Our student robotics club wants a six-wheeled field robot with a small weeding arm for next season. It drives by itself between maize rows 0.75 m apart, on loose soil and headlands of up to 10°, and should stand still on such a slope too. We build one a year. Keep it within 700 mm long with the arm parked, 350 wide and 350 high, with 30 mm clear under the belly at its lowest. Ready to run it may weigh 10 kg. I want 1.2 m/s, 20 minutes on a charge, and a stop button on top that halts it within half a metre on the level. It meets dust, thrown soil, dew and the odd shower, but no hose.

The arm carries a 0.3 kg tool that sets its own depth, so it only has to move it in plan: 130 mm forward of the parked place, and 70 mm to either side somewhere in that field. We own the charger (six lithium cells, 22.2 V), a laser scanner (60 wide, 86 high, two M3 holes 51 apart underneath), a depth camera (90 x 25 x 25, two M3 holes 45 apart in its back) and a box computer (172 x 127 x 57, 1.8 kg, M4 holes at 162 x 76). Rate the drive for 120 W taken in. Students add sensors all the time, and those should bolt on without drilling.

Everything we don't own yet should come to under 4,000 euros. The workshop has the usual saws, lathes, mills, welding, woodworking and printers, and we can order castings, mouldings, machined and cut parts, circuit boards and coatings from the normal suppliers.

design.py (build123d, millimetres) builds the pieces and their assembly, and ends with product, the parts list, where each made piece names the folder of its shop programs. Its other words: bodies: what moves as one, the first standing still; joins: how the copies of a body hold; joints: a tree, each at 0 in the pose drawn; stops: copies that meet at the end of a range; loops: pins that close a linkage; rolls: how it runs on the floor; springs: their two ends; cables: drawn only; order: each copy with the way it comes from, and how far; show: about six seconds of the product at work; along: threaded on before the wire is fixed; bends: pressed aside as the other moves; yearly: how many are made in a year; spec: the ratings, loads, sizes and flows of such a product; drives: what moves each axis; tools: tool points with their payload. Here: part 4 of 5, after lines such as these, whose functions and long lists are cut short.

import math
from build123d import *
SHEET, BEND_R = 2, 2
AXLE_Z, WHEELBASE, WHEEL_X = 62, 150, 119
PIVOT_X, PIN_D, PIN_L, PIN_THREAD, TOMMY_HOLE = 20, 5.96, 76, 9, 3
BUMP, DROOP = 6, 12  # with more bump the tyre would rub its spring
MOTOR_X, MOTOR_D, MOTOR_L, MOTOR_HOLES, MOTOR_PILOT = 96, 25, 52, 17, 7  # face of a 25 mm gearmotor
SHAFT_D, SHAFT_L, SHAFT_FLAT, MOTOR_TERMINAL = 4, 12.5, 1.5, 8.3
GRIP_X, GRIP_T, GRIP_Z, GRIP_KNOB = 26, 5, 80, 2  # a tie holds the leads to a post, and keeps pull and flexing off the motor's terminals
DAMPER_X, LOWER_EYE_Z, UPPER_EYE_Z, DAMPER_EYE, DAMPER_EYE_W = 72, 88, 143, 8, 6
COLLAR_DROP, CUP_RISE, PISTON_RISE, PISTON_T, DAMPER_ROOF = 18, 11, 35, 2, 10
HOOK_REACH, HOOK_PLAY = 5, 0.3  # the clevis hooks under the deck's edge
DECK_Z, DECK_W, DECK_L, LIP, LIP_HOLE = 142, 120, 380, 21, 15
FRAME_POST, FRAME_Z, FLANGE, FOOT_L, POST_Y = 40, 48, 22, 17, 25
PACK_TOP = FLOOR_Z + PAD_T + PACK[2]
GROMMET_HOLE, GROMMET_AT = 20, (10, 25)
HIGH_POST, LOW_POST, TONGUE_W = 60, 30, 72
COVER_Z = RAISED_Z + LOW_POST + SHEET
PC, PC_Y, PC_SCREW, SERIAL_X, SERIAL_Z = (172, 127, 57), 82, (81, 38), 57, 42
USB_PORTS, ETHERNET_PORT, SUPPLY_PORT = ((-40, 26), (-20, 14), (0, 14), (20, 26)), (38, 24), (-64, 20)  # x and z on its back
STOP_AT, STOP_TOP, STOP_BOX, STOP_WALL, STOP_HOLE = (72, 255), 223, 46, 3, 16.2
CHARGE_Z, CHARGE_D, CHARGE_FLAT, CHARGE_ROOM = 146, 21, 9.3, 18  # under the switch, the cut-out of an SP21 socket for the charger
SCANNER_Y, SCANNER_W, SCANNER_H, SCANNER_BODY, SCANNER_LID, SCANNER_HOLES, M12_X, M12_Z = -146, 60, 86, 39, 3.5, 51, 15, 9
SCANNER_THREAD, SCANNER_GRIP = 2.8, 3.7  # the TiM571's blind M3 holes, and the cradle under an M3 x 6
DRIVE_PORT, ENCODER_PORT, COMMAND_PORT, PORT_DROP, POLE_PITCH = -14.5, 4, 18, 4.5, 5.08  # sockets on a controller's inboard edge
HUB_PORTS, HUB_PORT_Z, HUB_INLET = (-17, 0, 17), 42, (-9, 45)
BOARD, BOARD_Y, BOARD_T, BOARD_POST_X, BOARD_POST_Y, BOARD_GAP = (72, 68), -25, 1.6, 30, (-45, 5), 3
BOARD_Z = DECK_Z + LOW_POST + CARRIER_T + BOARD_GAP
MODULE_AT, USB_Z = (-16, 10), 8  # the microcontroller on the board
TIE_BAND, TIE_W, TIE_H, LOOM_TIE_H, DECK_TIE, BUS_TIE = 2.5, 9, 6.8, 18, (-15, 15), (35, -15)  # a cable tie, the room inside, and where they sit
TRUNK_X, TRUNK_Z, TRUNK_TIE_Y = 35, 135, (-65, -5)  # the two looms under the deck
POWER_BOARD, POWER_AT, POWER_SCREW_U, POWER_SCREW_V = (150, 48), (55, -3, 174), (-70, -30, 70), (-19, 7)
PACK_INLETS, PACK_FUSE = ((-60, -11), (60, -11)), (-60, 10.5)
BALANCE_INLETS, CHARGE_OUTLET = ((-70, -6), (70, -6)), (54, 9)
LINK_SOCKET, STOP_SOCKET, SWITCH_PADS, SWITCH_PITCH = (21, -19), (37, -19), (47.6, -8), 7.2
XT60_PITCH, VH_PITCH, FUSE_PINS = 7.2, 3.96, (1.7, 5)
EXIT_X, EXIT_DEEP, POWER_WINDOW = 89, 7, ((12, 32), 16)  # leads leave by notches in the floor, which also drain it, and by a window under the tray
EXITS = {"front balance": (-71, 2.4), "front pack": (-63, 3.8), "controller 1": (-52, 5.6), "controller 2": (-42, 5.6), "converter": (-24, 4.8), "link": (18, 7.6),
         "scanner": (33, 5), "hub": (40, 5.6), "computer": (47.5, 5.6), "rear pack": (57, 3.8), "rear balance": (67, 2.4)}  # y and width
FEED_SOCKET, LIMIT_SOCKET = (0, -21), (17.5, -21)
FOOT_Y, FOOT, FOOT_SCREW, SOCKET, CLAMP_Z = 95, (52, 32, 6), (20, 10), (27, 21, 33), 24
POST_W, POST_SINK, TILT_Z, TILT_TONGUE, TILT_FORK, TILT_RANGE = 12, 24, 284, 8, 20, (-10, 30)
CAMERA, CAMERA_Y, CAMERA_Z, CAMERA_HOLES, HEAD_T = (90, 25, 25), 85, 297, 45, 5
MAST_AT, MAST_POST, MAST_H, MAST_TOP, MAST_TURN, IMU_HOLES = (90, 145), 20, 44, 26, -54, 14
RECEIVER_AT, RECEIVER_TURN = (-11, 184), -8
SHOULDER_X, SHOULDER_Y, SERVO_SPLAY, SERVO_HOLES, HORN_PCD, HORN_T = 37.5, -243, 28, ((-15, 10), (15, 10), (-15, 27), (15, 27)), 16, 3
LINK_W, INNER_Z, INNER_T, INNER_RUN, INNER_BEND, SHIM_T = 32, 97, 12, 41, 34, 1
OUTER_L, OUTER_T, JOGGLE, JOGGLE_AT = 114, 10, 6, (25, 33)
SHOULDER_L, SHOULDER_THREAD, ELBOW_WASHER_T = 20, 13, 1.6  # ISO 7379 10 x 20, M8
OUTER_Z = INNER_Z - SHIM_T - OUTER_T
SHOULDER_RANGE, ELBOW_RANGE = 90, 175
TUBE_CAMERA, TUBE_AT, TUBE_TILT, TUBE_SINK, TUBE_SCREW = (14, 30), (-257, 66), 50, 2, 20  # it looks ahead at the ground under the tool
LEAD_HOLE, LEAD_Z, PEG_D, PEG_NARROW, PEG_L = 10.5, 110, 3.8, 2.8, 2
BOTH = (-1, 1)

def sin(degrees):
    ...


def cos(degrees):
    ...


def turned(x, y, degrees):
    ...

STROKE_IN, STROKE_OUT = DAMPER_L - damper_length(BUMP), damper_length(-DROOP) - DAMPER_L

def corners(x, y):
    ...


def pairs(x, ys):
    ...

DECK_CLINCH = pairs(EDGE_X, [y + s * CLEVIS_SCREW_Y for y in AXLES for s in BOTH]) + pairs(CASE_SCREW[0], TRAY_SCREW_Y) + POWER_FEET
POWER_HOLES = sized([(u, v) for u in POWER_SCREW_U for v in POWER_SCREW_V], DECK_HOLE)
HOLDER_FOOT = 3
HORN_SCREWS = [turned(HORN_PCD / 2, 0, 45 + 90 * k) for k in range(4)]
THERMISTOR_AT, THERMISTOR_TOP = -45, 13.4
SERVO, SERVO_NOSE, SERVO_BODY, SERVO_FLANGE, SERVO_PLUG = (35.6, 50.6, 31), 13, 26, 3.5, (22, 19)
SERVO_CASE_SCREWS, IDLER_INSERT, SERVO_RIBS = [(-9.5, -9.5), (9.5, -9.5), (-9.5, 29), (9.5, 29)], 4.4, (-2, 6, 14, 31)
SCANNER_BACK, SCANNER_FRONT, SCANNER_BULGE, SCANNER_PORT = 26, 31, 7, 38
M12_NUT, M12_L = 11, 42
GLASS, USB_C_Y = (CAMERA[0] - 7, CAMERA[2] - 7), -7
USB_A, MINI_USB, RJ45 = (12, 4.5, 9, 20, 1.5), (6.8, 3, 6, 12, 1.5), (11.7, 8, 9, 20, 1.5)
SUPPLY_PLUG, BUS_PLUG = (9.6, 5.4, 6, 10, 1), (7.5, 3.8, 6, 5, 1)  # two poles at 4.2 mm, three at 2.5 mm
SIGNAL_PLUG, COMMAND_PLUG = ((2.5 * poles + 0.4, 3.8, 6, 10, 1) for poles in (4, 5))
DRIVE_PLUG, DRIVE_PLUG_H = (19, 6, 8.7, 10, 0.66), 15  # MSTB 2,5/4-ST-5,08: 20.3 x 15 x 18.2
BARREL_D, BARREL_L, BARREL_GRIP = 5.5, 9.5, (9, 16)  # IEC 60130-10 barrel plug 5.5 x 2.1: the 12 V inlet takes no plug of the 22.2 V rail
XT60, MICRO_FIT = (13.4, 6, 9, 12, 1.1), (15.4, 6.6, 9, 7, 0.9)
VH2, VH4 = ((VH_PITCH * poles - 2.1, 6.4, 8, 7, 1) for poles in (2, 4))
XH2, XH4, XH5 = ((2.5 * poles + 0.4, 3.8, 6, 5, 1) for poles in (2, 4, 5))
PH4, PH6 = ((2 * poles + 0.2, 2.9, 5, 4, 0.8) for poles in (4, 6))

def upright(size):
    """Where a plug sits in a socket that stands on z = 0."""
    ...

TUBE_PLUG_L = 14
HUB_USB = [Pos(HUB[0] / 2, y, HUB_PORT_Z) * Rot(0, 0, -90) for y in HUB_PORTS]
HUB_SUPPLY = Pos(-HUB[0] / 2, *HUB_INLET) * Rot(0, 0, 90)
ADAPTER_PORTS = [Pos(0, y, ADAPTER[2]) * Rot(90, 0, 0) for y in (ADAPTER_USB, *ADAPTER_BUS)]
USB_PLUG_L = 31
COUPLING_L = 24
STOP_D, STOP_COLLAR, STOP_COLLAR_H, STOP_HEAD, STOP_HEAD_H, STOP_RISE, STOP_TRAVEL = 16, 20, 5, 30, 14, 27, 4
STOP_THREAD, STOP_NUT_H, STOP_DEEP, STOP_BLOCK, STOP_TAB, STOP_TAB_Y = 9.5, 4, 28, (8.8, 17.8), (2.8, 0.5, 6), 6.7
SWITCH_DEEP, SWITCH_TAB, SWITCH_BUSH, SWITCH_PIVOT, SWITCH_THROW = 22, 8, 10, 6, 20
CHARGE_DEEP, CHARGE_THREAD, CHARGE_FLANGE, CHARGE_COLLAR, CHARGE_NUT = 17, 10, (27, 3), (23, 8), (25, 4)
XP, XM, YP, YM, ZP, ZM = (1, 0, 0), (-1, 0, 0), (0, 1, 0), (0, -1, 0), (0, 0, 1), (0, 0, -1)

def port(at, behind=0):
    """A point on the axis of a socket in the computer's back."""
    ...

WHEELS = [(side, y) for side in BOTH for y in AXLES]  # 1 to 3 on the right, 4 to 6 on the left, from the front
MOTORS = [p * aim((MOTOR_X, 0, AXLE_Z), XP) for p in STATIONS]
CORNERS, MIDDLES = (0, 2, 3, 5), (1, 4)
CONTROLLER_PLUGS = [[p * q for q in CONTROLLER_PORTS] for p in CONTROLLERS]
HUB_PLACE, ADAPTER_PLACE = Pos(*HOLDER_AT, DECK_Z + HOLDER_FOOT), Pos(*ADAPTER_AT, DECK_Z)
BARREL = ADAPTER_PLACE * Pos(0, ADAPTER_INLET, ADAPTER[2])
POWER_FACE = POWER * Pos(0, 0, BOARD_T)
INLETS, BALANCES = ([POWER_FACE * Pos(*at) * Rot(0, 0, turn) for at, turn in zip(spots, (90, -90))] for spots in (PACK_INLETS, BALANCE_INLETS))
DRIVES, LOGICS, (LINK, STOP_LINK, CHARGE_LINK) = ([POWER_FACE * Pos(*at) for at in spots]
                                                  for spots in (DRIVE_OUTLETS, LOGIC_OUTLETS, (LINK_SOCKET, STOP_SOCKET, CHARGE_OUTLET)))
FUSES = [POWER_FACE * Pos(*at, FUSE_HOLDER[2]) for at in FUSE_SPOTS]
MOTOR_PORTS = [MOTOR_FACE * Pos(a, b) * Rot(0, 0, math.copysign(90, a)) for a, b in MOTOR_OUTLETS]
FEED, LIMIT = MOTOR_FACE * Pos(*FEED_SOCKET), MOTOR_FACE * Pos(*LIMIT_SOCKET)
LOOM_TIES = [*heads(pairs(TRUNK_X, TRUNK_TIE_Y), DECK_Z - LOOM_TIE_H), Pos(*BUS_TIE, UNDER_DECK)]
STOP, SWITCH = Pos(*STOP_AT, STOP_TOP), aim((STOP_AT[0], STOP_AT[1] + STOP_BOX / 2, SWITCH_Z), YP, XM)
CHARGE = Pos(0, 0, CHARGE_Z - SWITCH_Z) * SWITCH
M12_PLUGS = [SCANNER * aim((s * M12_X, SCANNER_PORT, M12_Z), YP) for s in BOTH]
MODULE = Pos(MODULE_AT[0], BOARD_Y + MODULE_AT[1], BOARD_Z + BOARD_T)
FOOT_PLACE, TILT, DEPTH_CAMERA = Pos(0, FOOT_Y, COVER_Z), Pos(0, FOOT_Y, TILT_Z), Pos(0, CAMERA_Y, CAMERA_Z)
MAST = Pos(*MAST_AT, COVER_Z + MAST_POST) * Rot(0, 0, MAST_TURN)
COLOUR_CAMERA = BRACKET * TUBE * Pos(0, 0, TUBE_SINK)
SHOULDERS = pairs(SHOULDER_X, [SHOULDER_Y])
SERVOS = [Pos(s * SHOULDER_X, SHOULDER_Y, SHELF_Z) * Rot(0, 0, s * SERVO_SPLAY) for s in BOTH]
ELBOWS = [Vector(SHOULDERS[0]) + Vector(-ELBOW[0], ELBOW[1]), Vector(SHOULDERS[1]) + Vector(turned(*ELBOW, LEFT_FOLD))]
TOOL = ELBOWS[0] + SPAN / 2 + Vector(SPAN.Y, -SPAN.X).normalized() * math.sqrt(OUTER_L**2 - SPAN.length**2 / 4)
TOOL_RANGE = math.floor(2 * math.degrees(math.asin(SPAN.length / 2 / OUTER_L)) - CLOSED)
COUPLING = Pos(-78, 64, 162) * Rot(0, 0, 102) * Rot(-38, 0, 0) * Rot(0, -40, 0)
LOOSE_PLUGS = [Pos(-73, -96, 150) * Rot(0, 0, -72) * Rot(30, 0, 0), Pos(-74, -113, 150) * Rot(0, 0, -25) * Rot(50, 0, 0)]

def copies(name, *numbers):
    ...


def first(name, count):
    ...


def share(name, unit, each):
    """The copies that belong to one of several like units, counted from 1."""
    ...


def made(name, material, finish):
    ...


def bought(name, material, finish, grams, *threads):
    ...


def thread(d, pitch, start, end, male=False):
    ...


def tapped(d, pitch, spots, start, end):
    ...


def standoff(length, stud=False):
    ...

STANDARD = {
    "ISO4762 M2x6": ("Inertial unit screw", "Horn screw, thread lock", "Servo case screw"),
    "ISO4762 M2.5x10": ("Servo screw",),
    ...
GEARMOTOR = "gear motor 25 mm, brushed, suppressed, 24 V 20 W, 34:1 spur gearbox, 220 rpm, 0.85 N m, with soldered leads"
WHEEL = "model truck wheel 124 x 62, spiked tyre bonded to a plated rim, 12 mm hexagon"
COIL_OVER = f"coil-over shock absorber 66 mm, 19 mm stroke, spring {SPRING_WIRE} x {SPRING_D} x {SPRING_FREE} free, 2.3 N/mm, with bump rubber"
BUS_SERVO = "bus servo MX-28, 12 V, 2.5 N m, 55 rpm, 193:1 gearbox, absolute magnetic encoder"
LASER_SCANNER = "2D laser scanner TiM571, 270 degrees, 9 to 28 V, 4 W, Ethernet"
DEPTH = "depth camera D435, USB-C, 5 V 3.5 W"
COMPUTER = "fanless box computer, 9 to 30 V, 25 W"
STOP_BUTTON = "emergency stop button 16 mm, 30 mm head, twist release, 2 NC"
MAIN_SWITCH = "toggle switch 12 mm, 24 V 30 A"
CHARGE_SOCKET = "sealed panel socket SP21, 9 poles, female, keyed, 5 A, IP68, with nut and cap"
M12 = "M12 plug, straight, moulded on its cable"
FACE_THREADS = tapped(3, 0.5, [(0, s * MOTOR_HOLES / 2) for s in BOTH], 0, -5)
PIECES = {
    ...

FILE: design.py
    **{n: made(n, "PA12", "black plastic") for n in ("Motor housing", "Sensor mast", "Power case", "Power cover", "Motor board cover")},
    "Stop housing": made("Stop housing", "PA12", "yellow plastic"),
    **{n: made(n, "foam", "black foam") for n in ("Thick foam", "Thin foam", "Pack pad", "End pad")},
    **{n: made(n, "stainless steel 303", "stainless steel") for n in ("Pivot pin", "Shoulder shaft", "Elbow bush")},
    **{n: made(n, "aluminium 6061-T6", "aluminium") for n in ("Motor plate", "Servo hub", "Tool sleeve", "Tool spacer", "Tool bush")},
    "Wheel adapter": made("Wheel adapter", "brass C360", "brass"),
    "Controller case": made("Controller case", "PETG", "clear"),
    "Board carrier": made("Board carrier", "acrylic", "clear"),
    **{n: made(n, "FR4", "green") for n in ("Sensor board", "Power board", "Motor board")},
    **{n: {"bought": size, "finish": "brass" if "INSERT" in size else "stainless steel"} for size, names in STANDARD.items() for n in names},
    "Frame post": standoff(FRAME_POST), "Board post": standoff(LOW_POST), "Deck post": standoff(HIGH_POST), "Cover post": standoff(HIGH_POST),
    "Tongue post": standoff(LOW_POST, stud=True), "Mast post": standoff(MAST_POST, stud=True),
    "Board spacer": bought("spacer sleeve 3.2 x 6 x 3, nylon", "PA6", "white plastic", 0.1),
    "Elbow shim": bought("shim ring 10 x 16 x 1, steel, DIN 988", "steel", "steel", 1),  # picked in steps of 0.1 to suit the link's shoulder
    "Elbow screw": bought("shoulder screw 10 x 20, M8, ISO 7379, 12.9", "steel", "zinc steel", 26.6, thread(8, 1.25, (0, 0, -2.8), (0, 0, -SHOULDER_THREAD), male=True)),
    "Tool inner ring": bought("ball bearing 6701, 12 x 18 x 4", "steel", "steel", 1.2),
    "Tool outer ring": bought("ball bearing 6701, 12 x 18 x 4", "steel", "steel", 1.9),
    **{n: {**bought("cable tie 2.5 x 100, nylon, 80 N", "pa66", "black plastic", 0.3), "flexible": True} for n in ("Cable tie", "Loom tie", "Lead tie")},
    "Gap pad": bought("thermal gap pad 54 x 36 x 2, 3 W/m K, one side tacky", "silicone", "grey rubber", 11),
    "Pivot bush": bought("flanged plain bush 6 x 8 x 8, flange 12, plastic", "filled pa6 with solid lubricant", "dark grey plastic", 0.35),
    "Grommet": {**bought("rubber grommet for a 20 mm hole, 20 x 15, 2 mm panel", "rubber", "black rubber", 2), "flexible": True},
    "Blanking plug": bought("blanking plug 6 mm, flush", "PA6", "black plastic", 0.2),
    "Battery": bought("lithium polymer battery 3S, 11.1 V 5 Ah, with protection board, thermistor and balance lead", "lithium polymer", "#b9bcbd plastic", 400),
    "Battery strap": {**bought("hook-and-loop strap 16 mm", "fabric", "black fabric", 3), "flexible": True},
    "Gearmotor": bought(GEARMOTOR, "steel", "zinc steel", 92, *FACE_THREADS),
    "Gearmotor shaft": bought(GEARMOTOR, "steel", "steel", 1.7),
    "Encoder gearmotor": bought(GEARMOTOR + ", magnetic encoder", "steel", "zinc steel", 101, *FACE_THREADS),
    "Encoder gearmotor shaft": bought(GEARMOTOR + ", magnetic encoder", "steel", "steel", 1.7),
    "Thermistor": bought("NTC thermistor 10 k, surface type", "epoxy", "black plastic", 0.5),
    "Rim": bought(WHEEL, "ABS", "chrome", 36),
    "Tyre": bought(WHEEL, "rubber", "#1d1e20 rubber", 125),
    "Tyre tape": {**bought("cloth adhesive tape 60 mm", "PVC", "#202226 plastic", 9), "flexible": True},
    "Damper body": bought(COIL_OVER, "aluminium", "black paint", 10),
    "Damper rod": bought(COIL_OVER, "steel", "blackened steel", 5),
    "Damper spring": bought(COIL_OVER, "spring steel", "chrome", 4.7),
    "Bump rubber": bought(COIL_OVER, "rubber", "black rubber", 0.6),
    "Motor controller": bought("DC motor controller 10 to 50 V, 5 A, 15 A peak, encoder, PWM and enable inputs, keyed sockets, with heat spreader", "FR4", "#1f7a3a plastic", 100),
    "Controller drive plug": bought("pluggable terminal block MSTB 2,5/4-ST-5,08, 4 poles, keyed, 2.5 mm2, 12 A", "PA6", "green plastic", 7),
    "Controller signal plug": bought("4-pole signal plug, 2.5 mm pitch, keyed, latching", "PA6", "white plastic", 0.8),
    "Controller command plug": bought("5-pole signal plug, 2.5 mm pitch, keyed, latching", "PA6", "white plastic", 1),
    "Fuse holder": bought("board holder for a mini blade fuse, 20 A", "PA6", "black plastic", 1.5),
    "Pack fuse": bought("mini blade fuse 32 V 20 A", "PA6", "yellow plastic", 0.6),
    "Controller fuse": bought("mini blade fuse 32 V 10 A", "PA6", "red plastic", 0.6),
    "Branch fuse": bought("mini blade fuse 32 V 3 A", "PA6", "#7a4fa3 plastic", 0.6),
    "Pack socket": bought("XT60 board socket, keyed, 60 A", "PA6", "yellow plastic", 3.5),
    "Pack plug": bought("XT60 plug, keyed, 60 A", "PA6", "yellow plastic", 4),

    **{f"{use} {part}": bought(f"JST {kind} {part}, {poles} poles, keyed, {amps} A", "PA6", "white plastic", grams) for part in ("socket", "plug")
       for use, kind, poles, amps, grams in (("Drive", "VH", 2, 10, 0.8), ("Logic", "XH", 2, 3, 0.3), ("Stop", "PH", 4, 2, 0.3), ("Link", "XH", 5, 3, 0.6),
                                             ("Balance", "XH", 4, 3, 0.5), ("Motor", "VH", 2, 10, 0.8), ("Feed", "VH", 4, 10, 1.5), ("Limit", "PH", 6, 2, 0.4))},
    **{f"Charge lead {part}": bought(f"Micro-Fit 3.0 {part}, 10 poles, keyed, 5 A", "PA6", "black plastic", 1.5) for part in ("socket", "plug")},
    "Charge socket": bought(CHARGE_SOCKET, "pa66", "black plastic", 12, thread(CHARGE_D, 1, (0, 0, -CHARGE_THREAD), (0, 0, 0), male=True),
                            thread(CHARGE_COLLAR[0], 1, (0, 0, CHARGE_FLANGE[1]), (0, 0, CHARGE_FLANGE[1] + CHARGE_COLLAR[1]), male=True)),
    "Charge socket nut": bought(CHARGE_SOCKET, "pa66", "black plastic", 1, thread(CHARGE_D, 1, (0, 0, 0), (0, 0, CHARGE_NUT[1]))),
    "Charge socket cap": bought(CHARGE_SOCKET, "pa66", "black plastic", 3, thread(CHARGE_COLLAR[0], 1, (0, 0, 0.5), (0, 0, CHARGE_COLLAR[1]))),
    "Changeover relay": bought("board relay G2RL-24, sealed, coil 24 V 17 mA, two changeover contacts 8 A at 30 V DC", "PBT", "black plastic", 12),
    "Servo converter": bought("DC converter 24 V to 12 V, 5 A, potted", "aluminium", "aluminium", 65),
    "Drive relay": bought("board relay L90, sealed, coil 24 V 40 mA, contact 30 A at 28 V DC", "PBT", "black plastic", 28),
    "Bus adapter": bought("USB adapter for the servo bus with 12 V barrel inlet 5.5 x 2.1", "ABS", "dark grey plastic", 12),
    "Adapter USB plug": bought("mini USB plug, short, moulded on its cable", "PVC", "black plastic", 2),
    "Adapter barrel plug": bought("barrel plug 5.5 x 2.1, centre positive, 5 A", "PVC", "black plastic", 3),
    "Adapter bus plug": bought("servo bus plug, 3 poles, 2.5 mm pitch, keyed, 3 A", "PA6", "white plastic", 0.4),
    "USB hub": bought("USB hub in a metal case, 2 ports and uplink, supply 7 to 30 V, 3 W", "steel", "light grey paint", 95),
    "Stop button body": bought(STOP_BUTTON, "PA6", "yellow plastic", 5, thread(16, 1, (0, 0, -9.5), (0, 0, -0.5), male=True)),
    "Stop button head": bought(STOP_BUTTON, "PA6", "red plastic", 6),
    "Stop button nut": bought(STOP_BUTTON, "PA6", "grey plastic", 1.5, thread(16, 1, (0, 0, -5.9), (0, 0, -SHEET))),
    "Stop button contacts": bought(STOP_BUTTON, "PA6", "grey plastic", 5),
    "Main switch": bought(MAIN_SWITCH, "steel", "nickel", 24, thread(12, 0.75, (0, 0, -STOP_WALL), (0, 0, SWITCH_BUSH), male=True)),
    "Main switch lever": bought(MAIN_SWITCH, "brass", "chrome", 4),
    "Main switch nut": bought(MAIN_SWITCH, "steel", "nickel", 2, thread(12, 0.75, (0, 0, 0), (0, 0, 2.5))),
    "Laser scanner": bought(LASER_SCANNER, "aluminium", "#cfd3cf paint", 200, *tapped(3, 0.5, pairs(SCANNER_HOLES / 2, [0]), 0, SCANNER_THREAD),
                            *[thread(12, 1, (s * M12_X, SCANNER_PORT, M12_Z), (s * M12_X, SCANNER_PORT - 8, M12_Z)) for s in BOTH]),
    "Scanner window": bought(LASER_SCANNER, "PC", "black plastic", 46),
    "Scanner flap": bought(LASER_SCANNER, "TPE", "black plastic", 1),
    "Scanner lid screw": bought(LASER_SCANNER, "steel", "steel", 0.2),
    "M12 plug nut": bought(M12, "brass", "nickel", 9, thread(12, 1, (0, 0, 0), (0, 0, -7), male=True)),
    "M12 plug": bought(M12, "TPU", "black plastic", 7),
    "Microcontroller": bought("Arduino Nano v3 module in pin sockets, 5 V", "FR4", "#1c5f86 plastic", 8),
    "USB plug": bought("mini USB plug, moulded on its cable", "PVC", "black plastic", 4),
    "Computer": bought(COMPUTER, "aluminium", "#a9afb4 paint", 1620, *tapped(4, 0.7, corners(*PC_SCREW), 3, 11)),
    "Computer base": bought(COMPUTER, "aluminium", "black paint", 170),
    "Serial socket": bought(COMPUTER, "steel", "nickel", 4),
    "Serial insert": bought(COMPUTER, "PBT", "black plastic", 1),
    **{n: bought("USB A plug, moulded on its cable", "PVC", "black plastic", 5) for n in ("Computer USB plug", "Hub USB plug")},
    "Ethernet plug": bought("RJ45 plug, moulded on its cable", "PVC", "green plastic", 5),
    "Supply plug": bought("two-pole supply plug, keyed, 4.2 mm pitch, 9 A", "PA6", "black plastic", 3),
    "Gamepad receiver": bought("wireless gamepad receiver, USB, 5 V", "ABS", "#3a4046 plastic", 45),
    "Inertial unit": bought("inertial unit, gyroscope and accelerometer, I2C, 5 V", "FR4", "#3d5a55 plastic", 3),
    "Depth camera": bought(DEPTH, "aluminium", "#e2e2e0 paint", 65, *[thread(3, 0.5, (s * CAMERA_HOLES / 2, 0, 0), (s * CAMERA_HOLES / 2, -4, 0)) for s in BOTH]),
    "Camera glass": bought(DEPTH, "glass", "black plastic", 5),
    "Camera lens": bought(DEPTH, "glass", "#5d6f7c plastic", 0.3),
    "Camera plug": bought("angled USB-C plug, moulded on its cable", "PVC", "black plastic", 5),
    "Colour camera": bought("USB tube camera 14 x 30, sealed IP67, 100 x 75 degree lens, 5 V", "aluminium", "black paint", 11),
    "Colour camera plug": bought("round 4-pole plug, keyed, moulded on its USB cable", "PVC", "black plastic", 2),
    "Servo": bought(BUS_SERVO, "PA6-GF30", "#1c1d20 plastic", 71, *tapped(2.5, 0.45, SERVO_HOLES, 0, SERVO_FLANGE),
                    *tapped(2, 0.4, SERVO_CASE_SCREWS, SERVO[2] - 0.5, SERVO[2] - 8)),
    "Servo idler insert": bought(BUS_SERVO, "brass", "brass", 0.3),
    "Servo horn": bought(BUS_SERVO, "aluminium", "aluminium", 4, *tapped(2, 0.4, HORN_SCREWS, -HORN_T, -0.2)),
    "Bus connector": bought("3-pole connector, 2.5 mm pitch, keyed, 3 A", "PA6", "white plastic", 0.6),
    "Command lead coupling": bought("pin and socket housings, 5 poles, 2.54 mm pitch", "PA6", "black plastic", 1),
    "Spare supply plug": bought("two-pole supply plug housing, 4.2 mm pitch", "PA6", "white plastic", 2),
    "Spare bus plug": bought("servo bus plug housing, 2.5 mm pitch", "PA6", "white plastic", 0.6),
}


# ---- Cables

def spot(place, *at):
    return tuple((place * Pos(*at)).position)


def loom(d, colours, *route, across=XP, lands=None, starts_on="chassis", fixed_from=0):
    """Cores side by side along a route with wide bends. Up to the mark fixed_from it hangs slack from the body it starts on.
    With lands, the cores twist over the last four marks until they lie in that direction, in the order of the socket's pins."""
    route = [Vector(p) for p in route]
    legs = [b - a for a, b in zip(route, route[1:])]
    ways, room = [leg.normalized() for leg in legs], [leg.length / (2 if 0 < k < len(legs) - 1 else 1) for k, leg in enumerate(legs)]
    side = (Vector(across) - ways[0] * ways[0].dot(Vector(across))).normalized()
    marks = [(route[0], ways[0], side)]
    for k, (a, b) in enumerate(zip(ways, ways[1:])):
        reach, beyond = min(room[k], room[k + 1], 8 * d + 10), side - (a + b) * side.dot(b) / (1 + a.dot(b))
        marks += [(route[k + 1] - a * reach, a, side), (route[k + 1] + b * reach, b, beyond)]
        side = beyond
    marks.append((route[-1], ways[-1], side))
    marks = marks[:1] + [m for m, after in zip(marks[1:], marks[2:]) if min((m[0] - after[0]).length, (m[0] - route[0]).length) > 1] + marks[-1:]
    marks = marks[:1] + marks[max(1, fixed_from):]
    if lands:
        twist = side.get_signed_angle(Vector(lands), ways[-1])
        marks[-4:] = [(at, way, side.rotate(Axis((0, 0, 0), way), twist * k / 4)) for k, (at, way, side) in enumerate(marks[-4:], 1)]
    colours = colours.split()
    return [{"d": d, "finish": f"{colour} plastic",
             "through": [["chassis" if k else starts_on, [round(c, 2) for c in at + side * (n - (len(colours) - 1) / 2) * (d + 0.2)], [round(c, 3) for c in way]]
                         for k, (at, way, side) in enumerate(marks)]}
            for n, colour in enumerate(colours)]


def to_port(at, z, behind=44):
    """The last corners of a lead that comes along at that height and turns into its plug."""
    return port(at, behind)[:2] + (z,), port(at, behind), port(at, USB_A[3])


NAMES = [f"{place} {side}" for side in ("right", "left") for place in ("front", "middle", "rear")]
PAIR, BUS, COMMAND = "red black", "black black black", "white yellow blue red black"
LOGIC_WIRE = 1.9  # over the insulation of AWG 22 (0.33 mm2), the largest wire that a JST XH contact takes
LOW_Z, ARCH_Z = 102, 195  # lanes under the controllers and over the sensor board
LOOP_X, LOOP_Z = 7, 91  # the slack loop over each pivot
TAIL_X, PAD_Z = MOTOR_X - MOTOR_L - 4, BOARD_Z + BOARD_T
SOCKETS = {"right command": (-19.5, 4), "right thermistors": (-6, 4), "left thermistors": (6, 4), "left command": (19.5, 4),  # on the board
           "power": (19, -7.5), "inertial": (29, -26), "limit": (20.5, -54)}


def pad(name, x=0, y=0, z=PAD_Z):
    return SOCKETS[name][0] + x, SOCKETS[name][1] + y, z


def leave(place, size, run, x=0, z=0):
    """A lead's first corners: on the back of the plug at that place, and straight on from there."""
    return [spot(place, x, size[3] + y, z) for y in (0, run)]


def outlet(place, size, run):
    """The same for a plug on a board."""
    return leave(place * upright(size), size, run)


def way_out(name, *zs):
    """Corners above and below that lead's notch in the floor of the power case."""
    return [(EXIT_X, EXITS[name][0], z) for z in zs]


def trunk(side, column, row, *ys):
    """Corners in one of the two looms under the deck; columns count outwards from its middle, rows downwards."""
    return [(side * (TRUNK_X + column), y, TRUNK_Z - 3 * row) for y in ys]


def grommet_way(x, y, *zs):
    return [(GROMMET_AT[0] + x, GROMMET_AT[1] + y, z) for z in zs]


def swing_lead(k, d, colour, start, beside, top, *way):
    """From the motor up through the tie on its post, in a slack loop over the pivot, and on along that way."""
    (s, y), swing = WHEELS[k], f"{NAMES[k]} swing"
    at = y + beside
    lead, = loom(d, colour, (s * (GRIP_X - 6.5), at, LOOP_Z), (s * LOOP_X, at, LOOP_Z), (s * LOOP_X, at, top), *way, across=YP, starts_on=swing, fixed_from=2)
    lead["through"][:0] = [[swing, [round(c, 2) for c in start], (-s, 0, 0)],
                           *([swing, [s * (GRIP_X + TIE_H - GRIP_T - d / 2), at, GRIP_Z + z], ZP] for z in (-1, 3))]
    return lead


def wheel_leads(k):
    """The motor's two soldered wires, which end in its plug on the motor board, and its thermistor's twin lead."""
    (s, y), leads = WHEELS[k], []
    for e, colour in zip(BOTH, PAIR.split()):
        beside, top = e * 3.2, LOW_Z + (2, 4.5, 4.5)[k % 3]
        x, socket_y, z = outlet(MOTOR_PORTS[k], VH2, 0)[0]
        lane, end = x - s * e, socket_y + e * VH_PITCH / 2
        way = ([(lane, y + beside, top), (lane, -112, top), *trunk(s, 2.5 - e, 1, -80, 10), (lane, 56, LOW_Z), (lane, end, LOW_Z)],
               [(lane - 5 * s, y + beside, top), (lane - 5 * s, 62, top), (lane, 100, top), (lane, end, top)], [(x, end, top)])[k % 3]
        leads.append(swing_lead(k, 1.8, colour, (s * TAIL_X, y + e * MOTOR_TERMINAL, AXLE_Z), beside, top, *way, (x, end, z)))
        leads[-1]["through"].insert(1, [f"{NAMES[k]} swing", [s * (TAIL_X - 9), y + e * 7.6, AXLE_Z + 6], [-s, -e / 3, 1.5]])  # clear of the encoder's magnet
    bead, plug = spot(MOTORS[k], THERMISTOR_TOP - 0.4, 0, THERMISTOR_AT - 4), pad(("right thermistors", "left thermistors")[k // 3], 1 - 2 * (k % 3))
    hole, top = grommet_way(1.6 * (k - 2.5), 0.4, 112, ARCH_Z), (LOW_Z, 112, LOW_Z)[k % 3]
    way = ([(s * 28, y + 1.2, top), (s * 28, -110, top), *trunk(s, -2.5, 3, -84, 14)], [], [(s * 11, 60, top)])[k % 3]
    return [*leads, swing_lead(k, 1.4, "grey", bead, 1.2, top, *way, *hole, (*plug[:2], ARCH_Z), plug)]


def encoder_lead(k):
    s, end = WHEELS[k][0], leave(CONTROLLER_PLUGS[k // 3][1], SIGNAL_PLUG, 18)[::-1]
    way = [(-TRUNK_X, 8, 113), *trunk(s, 0, 2, 8, -72), (-16, -80, 134)] if s < 0 else [(-4, 20, 113)]
    return swing_lead(k, 2.2, "grey", spot(MOTORS[k], 9, 0, -MOTOR_L - 9), -0.9, 110, *way, *end)


def terminals(n, side, run):
    """A controller's supply (1) or its output (-1)."""
    return leave(CONTROLLER_PLUGS[n][0], DRIVE_PLUG, run, side * POLE_PITCH, -1)


def feed(side):
    """The last corners of that side's pair, which comes along under the rear controller to the motor board."""
    x, y, z = leave(FEED * upright(VH4), VH4, 0, -side * VH_PITCH)[0]
    return (x, y, LOW_Z + 6), (x, y, z)


def servo_plug(n, side, down=0):
    return spot(SERVOS[n], side * (SERVO_BODY / 2 + 2.6), SERVO_PLUG[0], SERVO_PLUG[1] - 5 - down)


def tied(x, z):
    """Two corners that lay a lead straight through the tie on the left of the deck."""
    return [(BUS_TIE[0] + x, BUS_TIE[1] + y, DECK_Z + z) for y in (10, -10)]


def under_tray(window, x, z):
    """Corners from that x and z in the power case's window to the stop housing, between its feet."""
    return [(window[0], 84, window[1]), (STOP_AT[0] + x, 130, z), (STOP_AT[0] + x, 216, z)]


def to_charger(x):
    """The last corners of a lead to the charge socket."""
    return [(STOP_AT[0] + x, STOP_AT[1] - 17, 155), *(spot(CHARGE, -x, 0, -CHARGE_DEEP - run) for run in (8, 0))]


CABLES = [
    *(lead for k in range(6) for lead in wheel_leads(k)), *(encoder_lead(k) for k in MIDDLES),
    # Packs with their balance leads, black on each socket's pin 1, main switch and charge socket
    *(lead for s, name, inlet in zip(BOTH, ("front pack", "rear pack"), INLETS)
      for lead in loom(2.8, PAIR, outlet(inlet, XT60, 0)[0], *way_out(name, POWER_AT[2] + PACK_INLETS[0][1], 126), (62, s * 66, 118), (62, s * 66, PACK_TOP),
                       across=(0, 0, s))),
    *(lead for s, name, inlet in zip(BOTH, ("front balance", "rear balance"), BALANCES)
      for lead in loom(1.2, "black blue yellow red", outlet(inlet, XH4, 0)[0], *way_out(name, POWER_AT[2] + BALANCE_INLETS[0][1], 128), (60, s * 76, 118),
                       (60, s * 76, PACK_TOP), across=(0, 0, -s))),
    *(lead for e in BOTH for u, window in [(SWITCH_PADS[0] + e * SWITCH_PITCH / 2, (79 + 3 * e, 152))]
      for lead in loom(2.8, "red", *[spot(POWER_FACE, u, SWITCH_PADS[1], z) for z in (0, 9)], (window[0], POWER_AT[1] + u - 1, window[1]),
                       *under_tray(window, 1.6 * e + 1, 159), spot(SWITCH, -1.7 * e, 0, -46), spot(SWITCH, -1.7 * e, 0, 1 - SWITCH_DEEP - SWITCH_TAB), across=YP)),
    *loom(3.2, "grey", *leave(CHARGE_LINK * upright(MICRO_FIT), MICRO_FIT, 11, 3), (84.5, 65.5, 155.5), *under_tray((84.5, 155.5), 3.6, 154.8), *to_charger(2), across=YP),
    *loom(1.8, PAIR, *leave(CHARGE_LINK * upright(MICRO_FIT), MICRO_FIT, 7, -1.5), (80, 65.5, 156), *under_tray((80, 156), -1, 154.8), *to_charger(-2.5), across=YM),
    # Controllers, their outputs to the motor board, and servo converter
    *loom(2.2, PAIR, outlet(DRIVES[0], VH2, 0)[0], *way_out("controller 1", 159, 132), (50, -62, 118), (-9.5, -66, 118), *terminals(0, 1, 18)[::-1], across=YP),
    *loom(2.2, PAIR, outlet(DRIVES[1], VH2, 0)[0], *way_out("controller 2", 159, 129), *trunk(1, 0, 2, -44, 14), *terminals(1, 1, 18)[::-1], across=YP),
    *loom(2.2, PAIR, *terminals(0, -1, 14), *trunk(-1, -2.2, 1, -78, 12), (-24, 50, 122), (-4, 70, LOW_Z + 6), *feed(-1)),
    *loom(2.2, PAIR, *terminals(1, -1, 12), (4, 60, LOW_Z + 6), *feed(1)),
    *loom(1.8, PAIR, outlet(DRIVES[2], VH2, 0)[0], *way_out("converter", 159, 138), (64, -33, 134), (44, -34, 121), (30, -33, 121), (27, -30, 128), (18, -30, 128), across=YP),
    *loom(1.8, PAIR, (13, -1, 124), *grommet_way(3.9, -2.3, 124, 180), spot(BARREL, 0, 0, BARREL_GRIP[1] + 12), spot(BARREL, 0, 0, BARREL_GRIP[1])),
    # Links from the sensor board to the power board and the motor board, stop button and the left controller's command
    *loom(1.2, "red black yellow yellow white", outlet(LINK, XH5, 0)[0], *way_out("link", 155, 144.6), (78, 18, 144.6), (66, 25, 144.6), (47, 25, 144.6), (47, 25, ARCH_Z - 4),
          (19, 12, ARCH_Z + 3), pad("power", z=ARCH_Z + 3), pad("power"), across=YP, lands=XP),
    *loom(3.2, "grey", pad("limit"), pad("limit", z=ARCH_Z + 4), *grommet_way(-3.9, 3.6, ARCH_Z + 4, LOW_Z + 3), (-LIMIT_SOCKET[0], 66, LOW_Z + 3),
          *outlet(LIMIT, PH6, 17)[::-1]),
    # Pins 4 and 3 of the stop socket go to one contact block, and pins 2 and 1 to the other
    *(lead for n, (j, i) in enumerate(corners(1, -1)) for window in [(74.6 - 1.4 * n, 152)] for lead in loom(
        1.2, "orange", *leave(STOP_LINK * upright(PH4), PH4, window[0] - POWER_AT[0] - BOARD_T - 10, 3 - 2 * n), (window[0], 52, window[1]),
        *under_tray(window, -3.6 - 1.4 * (n // 2), 161.4 - 1.6 * (n % 2)),
        *[spot(STOP, i * STOP_BLOCK[0] / 2, y, z) for y, z in ((-22, -39), (j * STOP_TAB_Y, -39), (j * STOP_TAB_Y, 1 - STOP_DEEP - STOP_TAB[2]))], across=YP)),
    *loom(2.2, "grey", pad("left command"), pad("left command", z=ARCH_Z - 3), *grommet_way(4.2, 3.2, ARCH_Z - 3, 120), (-18, 38, 120),
          *leave(CONTROLLER_PLUGS[1][2], COMMAND_PLUG, 16)[::-1]),
    # The right controller's command, the hub's supply and the computer's supply, down the right side
    *loom(1.2, COMMAND, pad("right command"), pad("right command", z=ARCH_Z + 2), (-14, 50, ARCH_Z + 2), (-14, 77, 188), (-40, 77, 182),
          *[spot(COUPLING, 0, -COUPLING_L / 2 - y, 0) for y in (10, 0)]),
    *loom(1.2, COMMAND, *[spot(COUPLING, 0, COUPLING_L / 2 + y, 0) for y in (0, 10)], (-92, 54, 134), (-60, 36, 133), *trunk(-1, 0, 0, 22, -72),
          (-14, -76, 136), (18, -80, 134), *leave(CONTROLLER_PLUGS[0][2], COMMAND_PLUG, 12)[::-1], across=COUPLING.x_axis.direction),
    *loom(LOGIC_WIRE, PAIR, *outlet(LOGICS[2], XH2, 10), *way_out("hub", 172, 136), (46, 44, 114), (-46, 44, 114), (-70, 40, 134), (-69, 32, 162),
          *leave(HUB_PLACE * HUB_SUPPLY, SUPPLY_PLUG, 9)[::-1], across=YP, lands=YP),
    *loom(LOGIC_WIRE, PAIR, *outlet(LOGICS[1], XH2, 13), *way_out("computer", 178, 134), (46, 51, 110), (-43, 52, 109), (-42, 146, 109), (-39, 185, 108), (-74, 184, 117),
          (-90, 194, 142), (-86, 240, 158), *leave(Pos(port(SUPPLY_PORT)), SUPPLY_PLUG, 30)[::-1], across=YP, lands=XP),
    # Scanner
    *loom(4.8, "green", spot(M12_PLUGS[0], 0, 0, M12_L), (-M12_X, -45, 158), (-M12_X, -6, DECK_Z + 2.4), (-M12_X, 40, DECK_Z + 2.4), (-M12_X, 100, 148),
          (ETHERNET_PORT[0] - 20, 170, 149), *to_port(ETHERNET_PORT, 149, 44)),
    *loom(3.8, "grey", *outlet(LOGICS[0], XH2, 13), *way_out("scanner", 172, 134), *grommet_way(0, -5.3, 120, 162), (12, -15, 162), (M12_X, -40, 158), spot(M12_PLUGS[1], 0, 0, M12_L),
          across=YP),
    # Servo bus, with the coil between the servos and the two spare leads
    *loom(1.3, BUS, *leave(ADAPTER_PLACE * ADAPTER_PORTS[2], BUS_PLUG, 5), (38, 8, 166), *tied(2, 13), (41, -45, 156), (41, -85, 155), (41, -105, 150),
          (48, -126, 157), (47, -156, 156), (43, -190, 150), (43, -200, 147), servo_plug(1, 1, 8), servo_plug(1, 1)),
    *loom(1.3, BUS, servo_plug(1, -1), servo_plug(1, -1, 7), (-8, -240, 146), (-24, -256, 149), (-34, -276, 147), (-22, -291, 146), (6, -285, 146), (23, -269, 147),
          (17, -250, 145), (4, -242, 143),
          (-6, -235, 144), servo_plug(0, 1, 8), servo_plug(0, 1), across=YP),
    *loom(1.3, BUS, *leave(ADAPTER_PLACE * ADAPTER_PORTS[1], BUS_PLUG, 7), (38, 7, 168), *tied(2, 14.6), (40, -45, 159), (39, -78, 164), (34, -94, 170),
          (-12, -96, 172), (-40, -98, 171), (-62, -102, 164), spot(LOOSE_PLUGS[1], 0, 13, 0), spot(LOOSE_PLUGS[1], 0, 5.5, 0)),
    *loom(2, PAIR, (6, -1, 126), *grommet_way(-3.9, -2.3, 126, 156), (20, 0, 154), *tied(-1, 10), (40, -45, 162), (41, -76, 167), (41, -92, 182),
          (-14, -92, 186), (-40, -94, 174), spot(LOOSE_PLUGS[0], 0, 20, 0), spot(LOOSE_PLUGS[0], 0, 11, 0)),
    # Inertial unit: its two signal wires down the left side, and its supply over the cover
    *loom(1.2, "black black", spot(MAST, -18, 2, MAST_H - 3), (82, 160, 284), (94, 153, 262), (102, 140, 243), (107, 128, 232), (106, 100, 195),
          (90, 78.5, 194), (41, 78.5, 194), (40, 62, 194), (40, 0, 194), pad("inertial", 0, 2, ARCH_Z - 2), pad("inertial", 0, 2)),
    *loom(1.6, PAIR, spot(MAST, -18, -2, MAST_H - 3), (74, 164, 272), (42, 188, 243), (4, 142, 240), (38, 120, 241), (60, 98, 248), (70, 68, 246), (84, 72, 216),
          (91, 78.5, 178), (43.5, 78.5, 184), (43.5, 62, 187), (44, -10, 197),
          pad("inertial", 0, -2, ARCH_Z), pad("inertial", 0, -2), lands=YP),
    # USB
    *loom(4, "black", spot(DEPTH_CAMERA, -CAMERA[0] / 2 - 6.5, USB_C_Y, -15), (-51.5, 78, 268), (-50, 63, 245), (-58, 65, 218), (-68, 68, 196), (-65, 70, 157),
          (-56, 120, 157), (-54, 200, 156), *to_port(USB_PORTS[0], 156),
          starts_on="camera", fixed_from=3),
    *loom(3.4, "black", spot(MODULE, -23 - USB_PLUG_L, 0, USB_Z), (-88, -15, 188), (-96, 16, 230), (-88, 46, 260), (-62, 96, 272), (-24, 128, 272), (12, 158, 262),
          (44, 136, 258), (42, 80, 255), (12, 6, 251), (-28, 26, 250), (-46, 84, 251),
          (-36, 140, 260), (-26, 186, 263), (-21, 226, 262), (-61, 226, 246), (-50, 176, 241), (-30, 130, 239), (30, 122, 246), (32, 80, 246), (-10, 68, 245),
          (-54, 78, 245), (-62, 150, 252), (-48, 246, 262), *to_port(USB_PORTS[1], 240, 48), across=YP),
    *loom(2.8, "black", spot(Pos(*RECEIVER_AT, COVER_Z) * Rot(0, 0, RECEIVER_TURN), 0, 38, 10), *to_port(USB_PORTS[3], 240, 38)),
    *loom(3, "black", *leave(HUB_PLACE * HUB_USB[2], USB_A, 12), (4, 62, 158), *to_port(USB_PORTS[2], 158), across=YP),
    *loom(3, "black", *leave(HUB_PLACE * HUB_USB[1], USB_A, 20), *leave(ADAPTER_PLACE * ADAPTER_PORTS[0], MINI_USB, 18)[::-1], across=YP),
    *loom(3, "black", *[spot(COLOUR_CAMERA, 0, 0, TUBE_CAMERA[1] + TUBE_PLUG_L + z) for z in (0, 22)], (0, -180, LEAD_Z), (12, -165, 108), (24, -112, 108),
          *trunk(1, 1.5, 3, -84, 12), (30, 24, 108), *grommet_way(0, 4.2, 108, DECK_Z + HOLDER_FOOT + HUB_PORT_Z), leave(HUB_PLACE * HUB_USB[0], USB_A, 0)[0]),
]

GEARMOTORS = [("Encoder gearmotor", MIDDLES.index(k) + 1) if k in MIDDLES else ("Gearmotor", CORNERS.index(k) + 1) for k in range(6)]
bodies, joints, loops, stops, bends, springs, drives, joins, swing_groups, strut_groups = {"chassis": ["Main deck-1"]}, [], [], [], [], [], [], [], [], []


def hinge(name, on, moves, at, axis, **more):
    return {"name": name, "type": "hinge", "on": on, "moves": moves, "at": list(at), "axis": list(axis), **more}


def put(what, way=None, travel=30):
    return {"put": what, "from": list(way), "travel": travel} if way else {"put": what}


def by_path(what, *moves):
    return {"put": what, "path": [list(m) for m in moves]}


def group(name, *steps):
    return {"group": name, "steps": list(steps)}


def controller_plugs(n):
    return [f"Controller {use} plug-{n}" for use in ("drive", "signal", "command")]


def board_ports(*uses):
    """Each socket with its plug."""
    return [(f"{use} socket-{n}", f"{use} plug-{n}") for use, count in uses for n in range(1, count + 1)]


def bearing(place, n):
    return [f"{place} inner ring-{n}", f"{place} outer ring-{n}"]


for k, ((side, y), name, (unit, number)) in enumerate(zip(WHEELS, NAMES, GEARMOTORS)):
    n, out, inward, along, against = k + 1, (side, 0, 0), (-side, 0, 0), (0, side, 0), (0, -side, 0)
    can, shaft, damper = f"{unit}-{number}", f"{unit} shaft-{number}", [f"Damper {part}-{n}" for part in ("body", "rod", "spring")]
    rubber = f"Bump rubber-{n}"
    wrap = copies("Tyre tape", CORNERS.index(k) + 1) if k in CORNERS else []
    swing, wheel, tube, piston = (f"{name} {part}" for part in ("swing", "wheel", "damper", "piston"))
    bodies[swing] = [f"Motor housing-{n}", can, f"Motor plate-{n}", f"Thermistor-{n}", f"Damper saddle-{n}", f"Eye screw-{2 * n - 1}", f"Eye nut-{2 * n - 1}",
                     f"Wheel outer ring-{n}", f"Lead tie-{n}",
                     *(c for part in ("Pivot bush", "Motor screw, thread lock", "Housing insert", "Plate screw", "Saddle screw", "Saddle nut") for c in share(part, n, 2))]
    bodies[wheel] = [shaft, *wrap, *(f"{part}-{n}" for part in ("Wheel adapter", "Adapter set screw, thread lock", "Rim", "Tyre", "Wheel washer",
        "Wheel spring washer", "Wheel screw", "Wheel inner ring"))]
    bodies[tube], bodies[piston] = [damper[0], damper[2]], [damper[1], rubber]
    # The ground moves the swing against its spring; it droops fully when the wheel is lifted
    joints += [hinge(swing, "chassis", swing, (side * PIVOT_X, y, AXLE_Z), against, range=[-DROOP, BUMP], lifted=True, holds_by="load"),
               hinge(wheel, swing, wheel, (side * WHEEL_X, y, AXLE_Z), XP),
               hinge(tube, "chassis", tube, (side * DAMPER_X, y, UPPER_EYE_Z), YP),
               {**hinge(piston, tube, piston, (side * DAMPER_X, y, LOWER_EYE_Z), ZP), "type": "slide", "range": [-STROKE_OUT, STROKE_IN], "lifted": True}]
    loops.append({"between": [piston, swing], "at": [side * DAMPER_X, y, LOWER_EYE_Z], "axis": YP})
    stops += [{"joint": swing, "at": -DROOP, "between": damper[:2]}, {"joint": swing, "at": BUMP, "between": [damper[0], rubber]}]
    bends.append([rubber, damper[0]])
    springs.append({"copy": damper[2], "from": [tube, [side * DAMPER_X, y, UPPER_EYE_Z - COLLAR_DROP]],
                    "to": [piston, [side * DAMPER_X, y, LOWER_EYE_Z + CUP_RISE]]})
    drives.append({"joint": wheel, "by": [can, shaft], "rated": 0.45, "peak": 0.85, "speed": 1320})
    joins += [*([c, f"Motor housing-{n}", "press"] for c in share("Pivot bush", n, 2) + share("Housing insert", n, 2)), [f"Thermistor-{n}", can, "glue"],
              [f"Wheel inner ring-{n}", f"Wheel adapter-{n}", "press"], [f"Lead tie-{n}", f"Motor housing-{n}", "tie"], *([c, f"Tyre-{n}", "glue"] for c in wrap)]
    swing_groups += [
        group(f"{name} adapter", put([f"Wheel adapter-{n}"]), put(bearing("Wheel", n), inward)),
        group(f"{name} motor", put([can, shaft]), put([f"Thermistor-{n}"], ZP), put([f"Motor plate-{n}"], out), put(share("Motor screw, thread lock", n, 2), out),
              put([f"@{name} adapter"], out), put([f"Adapter set screw, thread lock-{n}"], ZP)),
        group(swing, put([f"Motor housing-{n}"]), put([f"Pivot bush-{2 * n - 1}"], against), put([f"Pivot bush-{2 * n}"], along), put(share("Housing insert", n, 2), out),
              put([f"@{name} motor"], out, 80), put(share("Plate screw", n, 2), out), {"put": [f"Lead tie-{n}"], "in_place": "tied"})]
    strut_groups.append(group(f"{name} strut", put([*damper, rubber]), put([f"Damper clevis-{n}"], ZP), put([f"Eye nut-{2 * n}"], along),
                              put([f"Eye screw-{2 * n}"], against, 40),
                              put([f"Damper saddle-{n}"], ZM), put([f"Eye nut-{2 * n - 1}"], against), put([f"Eye screw-{2 * n - 1}"], along, 40)))

BAY_PLATES = (("Plain bulkhead-1", "Flanged bulkhead-1"), ("Flanged bulkhead-2", "Plain bulkhead-2"))  # at the outer and the inner end of each bay
FEET = [*first("Flanged bulkhead", 2), *first("Plain bulkhead", 2)]

# Each shoulder has its range with the other one folded. The controller also keeps the elbows 76 apart or more: the tool then reaches 190 ahead of the
# shoulders, and the reliefs of the outer links meet flat at 74
for n, side, hand, other in ((1, -1, "Right", "left"), (2, 1, "Left", "right")):
    upper, fore, link = f"{hand.lower()} inner link", f"{hand.lower()} outer link", f"{hand} inner link-1"
    bodies[upper] = [link, *share("Horn screw, thread lock", n, 4), *share("Elbow outer ring", n, 2),
                     *(f"{part}-{n}" for part in ("Servo horn", "Servo hub", "Hub screw, thread lock", "Link screw, thread lock", "Shoulder shaft",
                                                  "Shoulder inner ring"))]
    bodies[fore] = [f"{hand} outer link-1", *share("Elbow inner ring", n, 2),
                    *(f"Elbow {part}-{n}" for part in ("shim", "bush", "screw", "washer", "nut, thread lock"))]
    joints.append(hinge(f"{hand.lower()} shoulder", "chassis", upper, (*SHOULDERS[n - 1], INNER_Z), (0, 0, -side), range=[0, SHOULDER_RANGE],
                        after={f"{other} shoulder": 0}))
    drives.append({"joint": f"{hand.lower()} shoulder", "by": [f"Servo-{n}", f"Servo horn-{n}"], "rated": 0.5, "peak": 2.5, "speed": 330})
    joins += [[f"Gap pad-{n}", f"Motor controller-{n}", "glue"], [f"Shoulder outer ring-{n}", "Arm bracket-1", "press"],
              [f"Blanking plug-{n}", "Arm bracket-1", "glue"], [f"Tool outer ring-{n}", "Left outer link-1", "press"],
              *([c, link, "press"] for c in share("Elbow outer ring", n, 2)), *([c, f"Controller case-{n}", "press"] for c in share("Case insert", n, 4)),
              *([c, f"Battery bay-{n}", "glue"] for c in [f"Pack pad-{n}", *share("End pad", n, 2)]), [f"Elbow bush-{n}", f"{hand} outer link-1", "press"],
              *([f"{foam} foam-{n}", plate, "glue"] for foam, plate in zip(("Thick", "Thin"), BAY_PLATES[n - 1])),
              *([c, f"Motor controller-{n}", "press"] for c in controller_plugs(n)),
              [f"Battery strap-{n}", f"Battery-{n}", "tie"], *([c, f"Servo-{n}", "press"] for c in share("Bus connector", n, 2))]
bodies["right outer link"] += ["Tool sleeve-1", "Tool nut, thread lock-1", "Tool spacer-1", "Tool bush-1", *first("Tool inner ring", 2)]
bodies["left outer link"] += ["Tool cap-1", *first("Cap screw", 3), *first("Cap insert", 3), *first("Tool outer ring", 2)]
# The elbows and the tool joint have no drive and no stop: their ranges are what the shoulders give them
joints += [hinge("right elbow", "right inner link", "right outer link", (ELBOWS[0].X, ELBOWS[0].Y, INNER_Z), ZM, range=[0, ELBOW_RANGE]),
           hinge("tool joint", "right outer link", "left outer link", (TOOL.X, TOOL.Y, OUTER_Z + JOGGLE), ZP, range=[0, TOOL_RANGE])]
loops.append({"between": ["left inner link", "left outer link"], "at": [ELBOWS[1].X, ELBOWS[1].Y, INNER_Z], "axis": ZP})  # the left elbow
CAMERA_UNIT = ["Depth camera-1", "Camera glass-1", *first("Camera lens", 4)]
bodies["camera"] = ["Camera head-1", "Camera plug-1", "Tilt screw-1", "Tilt nut-1", *CAMERA_UNIT, *first("Camera screw", 2)]
joints.append(hinge("camera tilt", "chassis", "camera", (0, FOOT_Y, TILT_Z), XP, range=TILT_RANGE, holds_by=["Camera head-1", "Camera post-1"]))
stops += [{"joint": "camera tilt", "at": end, "between": ["Camera head-1", "Camera post-1"]} for end in TILT_RANGE]
bodies["stop button"], bodies["main switch"] = ["Stop button head-1"], ["Main switch lever-1"]
joints += [{**hinge("stop button", "chassis", "stop button", spot(STOP, 0, 0, STOP_RISE), ZM), "type": "slide", "range": [0, STOP_TRAVEL]},
           hinge("main switch", "chassis", "main switch", spot(SWITCH, 0, 0, SWITCH_PIVOT), XM, range=[0, SWITCH_THROW])]
COMPUTER_PLUGS = [*first("Computer USB plug", len(USB_PORTS)), "Ethernet plug-1", "Supply plug-1"]
ADAPTER_PLUGS = ["Adapter USB plug-1", "Adapter barrel plug-1", *first("Adapter bus plug", 2)]
BOARD_PORTS = board_ports(("Pack", 2), ("Balance", 2), ("Drive", 3), ("Logic", 3), ("Link", 1), ("Stop", 1), ("Charge lead", 1))
WHEEL_PORTS = board_ports(("Motor", 6), ("Feed", 1), ("Limit", 1))
FUSE_PORTS = list(zip(first("Fuse holder", len(FUSES)), ["Pack fuse-1", *first("Controller fuse", 2), *first("Branch fuse", 2)]))
ON_POWER_BOARD = ["Drive relay-1", *(holder for holder, _ in BOARD_PORTS + FUSE_PORTS)]
POWER_INSERTS = first("Power board insert", len(POWER_HOLES)) + first("Power cover insert", 2)
ON_MOTOR_BOARD = ["Changeover relay-1", *(socket for socket, _ in WHEEL_PORTS)]
joins += [["Tool bush-1", "Right outer link-1", "press"], ["Camera plug-1", "Depth camera-1", "press"], ["USB plug-1", "Microcontroller-1", "press"],
          ["Microcontroller-1", "Sensor board-1", "solder"],  # only its sockets are soldered, and the module pulls out
          ["Gamepad receiver-1", "Computer cover-1", "glue"], ["Bus adapter-1", "Main deck-1", "glue"],  # with double-sided tape
          *([c, "Main deck-1", "tie"] for c in ["Cable tie-1", *first("Loom tie", len(LOOM_TIES))]),
          *([c, "Computer-1", "press"] for c in COMPUTER_PLUGS), *([c, "Bus adapter-1", "press"] for c in ADAPTER_PLUGS),
          *([c, "USB hub-1", "press"] for c in ["Supply plug-2", *first("Hub USB plug", 3)]), ["Colour camera plug-1", "Colour camera-1", "press"],
          *([c, "Power board-1", "solder"] for c in ON_POWER_BOARD), *([c, "Motor board-1", "solder"] for c in ON_MOTOR_BOARD),
          *([c, holder, "press"] for holder, c in BOARD_PORTS + FUSE_PORTS + WHEEL_PORTS),
          *([c, "Power case-1", "press"] for c in POWER_INSERTS),
          *([c, "Main deck-1", "press"] for c in [*first("Deck nut", len(DECK_CLINCH)), *copies("Bracket nut", 3, 4), *first("Deck standoff", 4)]),
          *([c, "End plate-1", "press"] for c in first("Bracket nut", 2)), *([c, plate, "press"] for n, plate in enumerate(FEET, 1) for c in share("Bay nut", n, 2)),
          *([c, "Computer tray-1", "press"] for c in first("Tray insert", 2)),
          ["Clamp insert-1", "Camera foot-1", "press"], *([c, "Sensor mast-1", "press"] for c in ["Mast insert-1", *first("Inertial unit insert", 2)]),
          ["Colour camera insert-1", "Arm bracket-1", "press"], *([c, "Left outer link-1", "press"] for c in first("Cap insert", 3))]


def axle_module(k, front, rear):
    """Two swing arms on their pins between two cross plates."""
    right, left = k + 1, k + 4
    return group(f"axle {right}", put([front]), put(share("Frame post", right, 2), ZP, 50), put(share("Flange screw", right, 2), ZM, 60),
                 put(copies("Pivot pin", right, left), YP, 100), put(copies("Pivot screw, thread lock", 2 * right, 2 * left - 1), YM),
                 put([f"@{NAMES[k]} swing"], YP, 110), put([f"@{NAMES[k + 3]} swing"], YP, 110), put([rear], YP, 40),
                 put(copies("Pivot screw, thread lock", 2 * right - 1, 2 * left), YP))


def pack_unit(n):
    return group(f"pack {n}", put([f"Battery bay-{n}"]), put([f"Pack pad-{n}"], ZP, 60), put(share("End pad", n, 2), ZP, 60), put([f"Battery-{n}"], ZP, 60),
                 {"put": [f"Battery strap-{n}"], "in_place": "threaded"})


def controller_unit(n):
    return group(f"controller {n}", put([f"Controller case-{n}"]), put(share("Case insert", n, 4), ZP), put([f"Motor controller-{n}"], ZP, 40),
                 put(share("Controller screw", n, 4), ZP), put([f"Gap pad-{n}"], ZP))


def servo_unit(n):  # the servo comes with its case screws in
    sides = [(*turned(s, 0, (2 * n - 3) * SERVO_SPLAY), 0) for s in BOTH]
    return group(f"servo {n}", put([f"Servo-{n}", f"Servo horn-{n}", f"Servo idler insert-{n}"]), put(share("Servo case screw", n, 4), ZP),
                 *(put([c], way) for c, way in zip(share("Bus connector", n, 2), sides)),
                 put([f"Servo hub-{n}"], ZM), put(share("Horn screw, thread lock", n, 4), ZM))


def inner_unit(n, hand):
    return group(f"inner link {n}", put([f"{hand} inner link-1"]), put(bearing("Elbow", 2 * n - 1), ZM), put([f"Elbow shim-{n}"], ZP),
                 put(bearing("Elbow", 2 * n), ZP))


PAST_BOSSES = {"Logic plug-1": 8, "Logic plug-3": -6, "Link plug-1": 4}  # they go in behind the bosses of the power cover
VIEW_WAY, CLAMP_WAY = (0, -sin(TUBE_TILT), -cos(TUBE_TILT)), (0, cos(TUBE_TILT), -sin(TUBE_TILT))
order = [
    *swing_groups, *strut_groups,
    *(group(plate, put([plate]), put(share("Bay nut", n, 2), ZP, 20)) for n, plate in enumerate(FEET, 1)),
    group("End plate-1", put(["End plate-1"]), put(first("Bracket nut", 2), YP)),
    group("End plate-2", put(["End plate-2"]), put(copies("Frame post", 7, 8), ZP, 50), put(copies("Flange screw", 7, 8), ZM, 70)),
    axle_module(0, "@End plate-1", "@Plain bulkhead-1"), axle_module(1, "@Flanged bulkhead-1", "@Plain bulkhead-2"), axle_module(2, "@Flanged bulkhead-2", "@End plate-2"),
    controller_unit(1), controller_unit(2),
    group("scanner", put(["Scanner cradle-1"]), put(["Laser scanner-1", "Scanner window-1", "Scanner flap-1", *first("Scanner lid screw", 4)], ZP, 40),
          put(first("Scanner screw", 2), ZM),
          put(["M12 plug nut-1", "M12 plug-1"], YP), put(["M12 plug nut-2", "M12 plug-2"], YP)),
    put(["Main deck-1"]), put(first("Deck nut", len(DECK_CLINCH)), ZM), by_path(copies("Bracket nut", 3, 4), (0, 10, 0), (0, 0, -20)), put(["Grommet-1"], ZP),
    put(first("Deck standoff", 4), ZP), put(first("Board post", 4) + first("Deck post", 4), ZP), put(first("Post screw", 8), ZM),
    group("motor board", put(["Motor board-1"]), put(ON_MOTOR_BOARD, ZM)),
    put(["@motor board"], ZM), put(["Motor board cover-1"], ZM, 40), put(first("Motor board screw", 4), ZM, 40), put([c for _, c in WHEEL_PORTS], ZM),
    put(["Servo converter-1"], ZM, 40), put(first("Converter screw", 2), ZP, 80), put(first("Converter nut", 2), ZM, 40),
    put(["Hub holder-1", "Bus adapter-1"], ZP, 70), put(first("Holder screw", 2), ZP, 80), put(first("Holder nut", 2), ZM, 40), put(["USB hub-1"], ZP, 70),
    put(ADAPTER_PLUGS, ZP, 70), by_path(first("Hub USB plug", 3), (12, 0, 0), (0, 0, 40)), put(["Supply plug-2"], XM),
    put(["@scanner"], ZP, 70), put(["@controller 1", "@controller 2"], ZM, 40), put(first("Cradle screw", 4) + first("Case screw", 4), ZP, 110),
    *(by_path(controller_plugs(n), (0, way, 0), (0, 0, -40)) for n, way in ((1, 12), (2, -12))),
    put(["@axle 1", "@axle 2", "@axle 3"], ZM, 110), put(first("Deck screw", 8), ZP, 110),
    *(by_path([f"{foam} foam-{n}"], (0, way * (3 - 2 * n), 0), (0, 0, 4), (170, 0, 0)) for foam, way in (("Thick", 3), ("Thin", -3)) for n in (1, 2)),
    *(by_path([f"@{name} strut" for name in names], (s * HOOK_REACH, 0, 0), (0, 0, 22), (s * 70, 0, 0)) for s, names in zip(BOTH, (NAMES[:3], NAMES[3:]))),
    put(first("Clevis screw", 12), ZP, 110),
    put(first("Saddle screw", 12), ZP, 190), put(first("Saddle nut", 12), ZM, 50),
    group("power board", put(["Power board-1"]), put(ON_POWER_BOARD, XP)),
    group("power case", put(["Power case-1"]), put(POWER_INSERTS, XP, 50), by_path(["@power board"], (2, 0, 0), (0, 0, 60)),
          put(first("Power board screw", len(POWER_HOLES)), XP, 50)),
    put(["@power case"], ZP, 80), put(first("Power case screw", 3), ZP, 80), put([c for _, c in FUSE_PORTS], XP, 100),
    *(by_path([c], (14, 0, 0), (0, aside, 0), (70, 0, 0)) for c, aside in PAST_BOSSES.items()), put([c for _, c in BOARD_PORTS[4:] if c not in PAST_BOSSES], XP, 100),
    group("board", put(["Sensor board-1"]), put(["Microcontroller-1"], ZP), put(["USB plug-1"], XM)),
    put(["Board carrier-1"], ZP, 70), put(first("Board spacer", 4), ZP, 70), put(["@board"], ZP, 70), put(first("Board screw", 4), ZP, 70),
    group("stop", put(["Stop housing-1"]), put(["Stop button body-1", "Stop button head-1"], ZP), put(["Stop button nut-1"], ZM, 80),
          put(["Stop button contacts-1"], ZM, 80), put(["Main switch-1", "Main switch lever-1"], YM, 100), put(["Main switch nut-1"], YP, 40),
          put(["Charge socket-1", "Charge socket cap-1"], YP, 50), by_path(["Charge socket nut-1"], (0, -CHARGE_DEEP, 0), (0, 0, -40))),
    group("tray", put(["Computer tray-1"]), put(first("Tray insert", 2), ZP), put(first("Cover post", 4), ZP), put(first("Cover post screw", 4), ZM, 50)),
    put(["@tray"], ZP, 100), put(first("Tray screw", 6), ZP, 110),
    put(["Raised deck-1"], ZP, 50), put(first("Raised deck screw", 2) + first("Tongue post", 2), ZP, 50),
    put(["Computer-1", "Computer base-1", *first("Serial socket", 2), *first("Serial insert", 2)], YP, 160), put(first("Computer washer", 4), ZM, 140),
    put(first("Computer screw", 4), ZM, 140), put(COMPUTER_PLUGS, YP), put(["@stop"], YP, 60), put(first("Stop housing screw", 2), ZM, 110),
    group("camera", put(["Camera head-1"]), put(CAMERA_UNIT, YM), put(first("Camera screw", 2), YP), put(["Camera plug-1"], XM)),
    group("mast", put(["Sensor mast-1"]), put(["Mast insert-1"], ZM), put(first("Inertial unit insert", 2), ZP)),
    group("cover", put(["Computer cover-1"]), put(["Camera foot-1", "Mast post-1", "Gamepad receiver-1"], ZP, 50), put(["Mast screw-1"], ZM),
          put(first("Foot screw, thread lock", 4), ZP, 50), put(first("Foot nut", 4), ZM),
          put(["Clamp insert-1"], YM, 60), put(["@mast"], ZP), put(["Inertial unit-1"], ZP), put(first("Inertial unit screw", 2), ZP)),
    put(["@cover"], ZP), put(first("Cover screw", 6), ZP, 80), put(["Camera post-1"], ZP, 70), put(["Post clamp screw-1"], YM, 400),
    put(["@camera"], YM, 400), put(["Tilt screw-1"], XM, 160), put(["Tilt nut-1"], XP, 160),
    servo_unit(1), servo_unit(2),
    group("bracket", put(["Arm bracket-1"]), put(["Blanking plug-1"], XM), put(["Blanking plug-2"], XP),
          by_path(bearing("Shoulder", 1), (0, 0, 12), (0, -50, 0)), by_path(bearing("Shoulder", 2), (0, 0, 12), (0, -50, 0)),
          put(["@servo 1", "@servo 2"], ZP, 40), put(first("Servo screw", 8), ZM, 100), put(["Colour camera insert-1"], CLAMP_WAY, 40),
          put(["Colour camera-1"], VIEW_WAY, 50), put(["Colour camera screw-1"], CLAMP_WAY, 40),
          by_path(["Colour camera plug-1"], [-16 * c for c in VIEW_WAY], (20, 0, 0), (0, -60, 0))),
    put(["@bracket"], YM, 40), put(first("Bracket screw", 4), YM, 100),
    inner_unit(1, "Right"), inner_unit(2, "Left"), put(["@inner link 1", "@inner link 2"], YM, 60), put(first("Shoulder shaft", 2), ZM, 90),
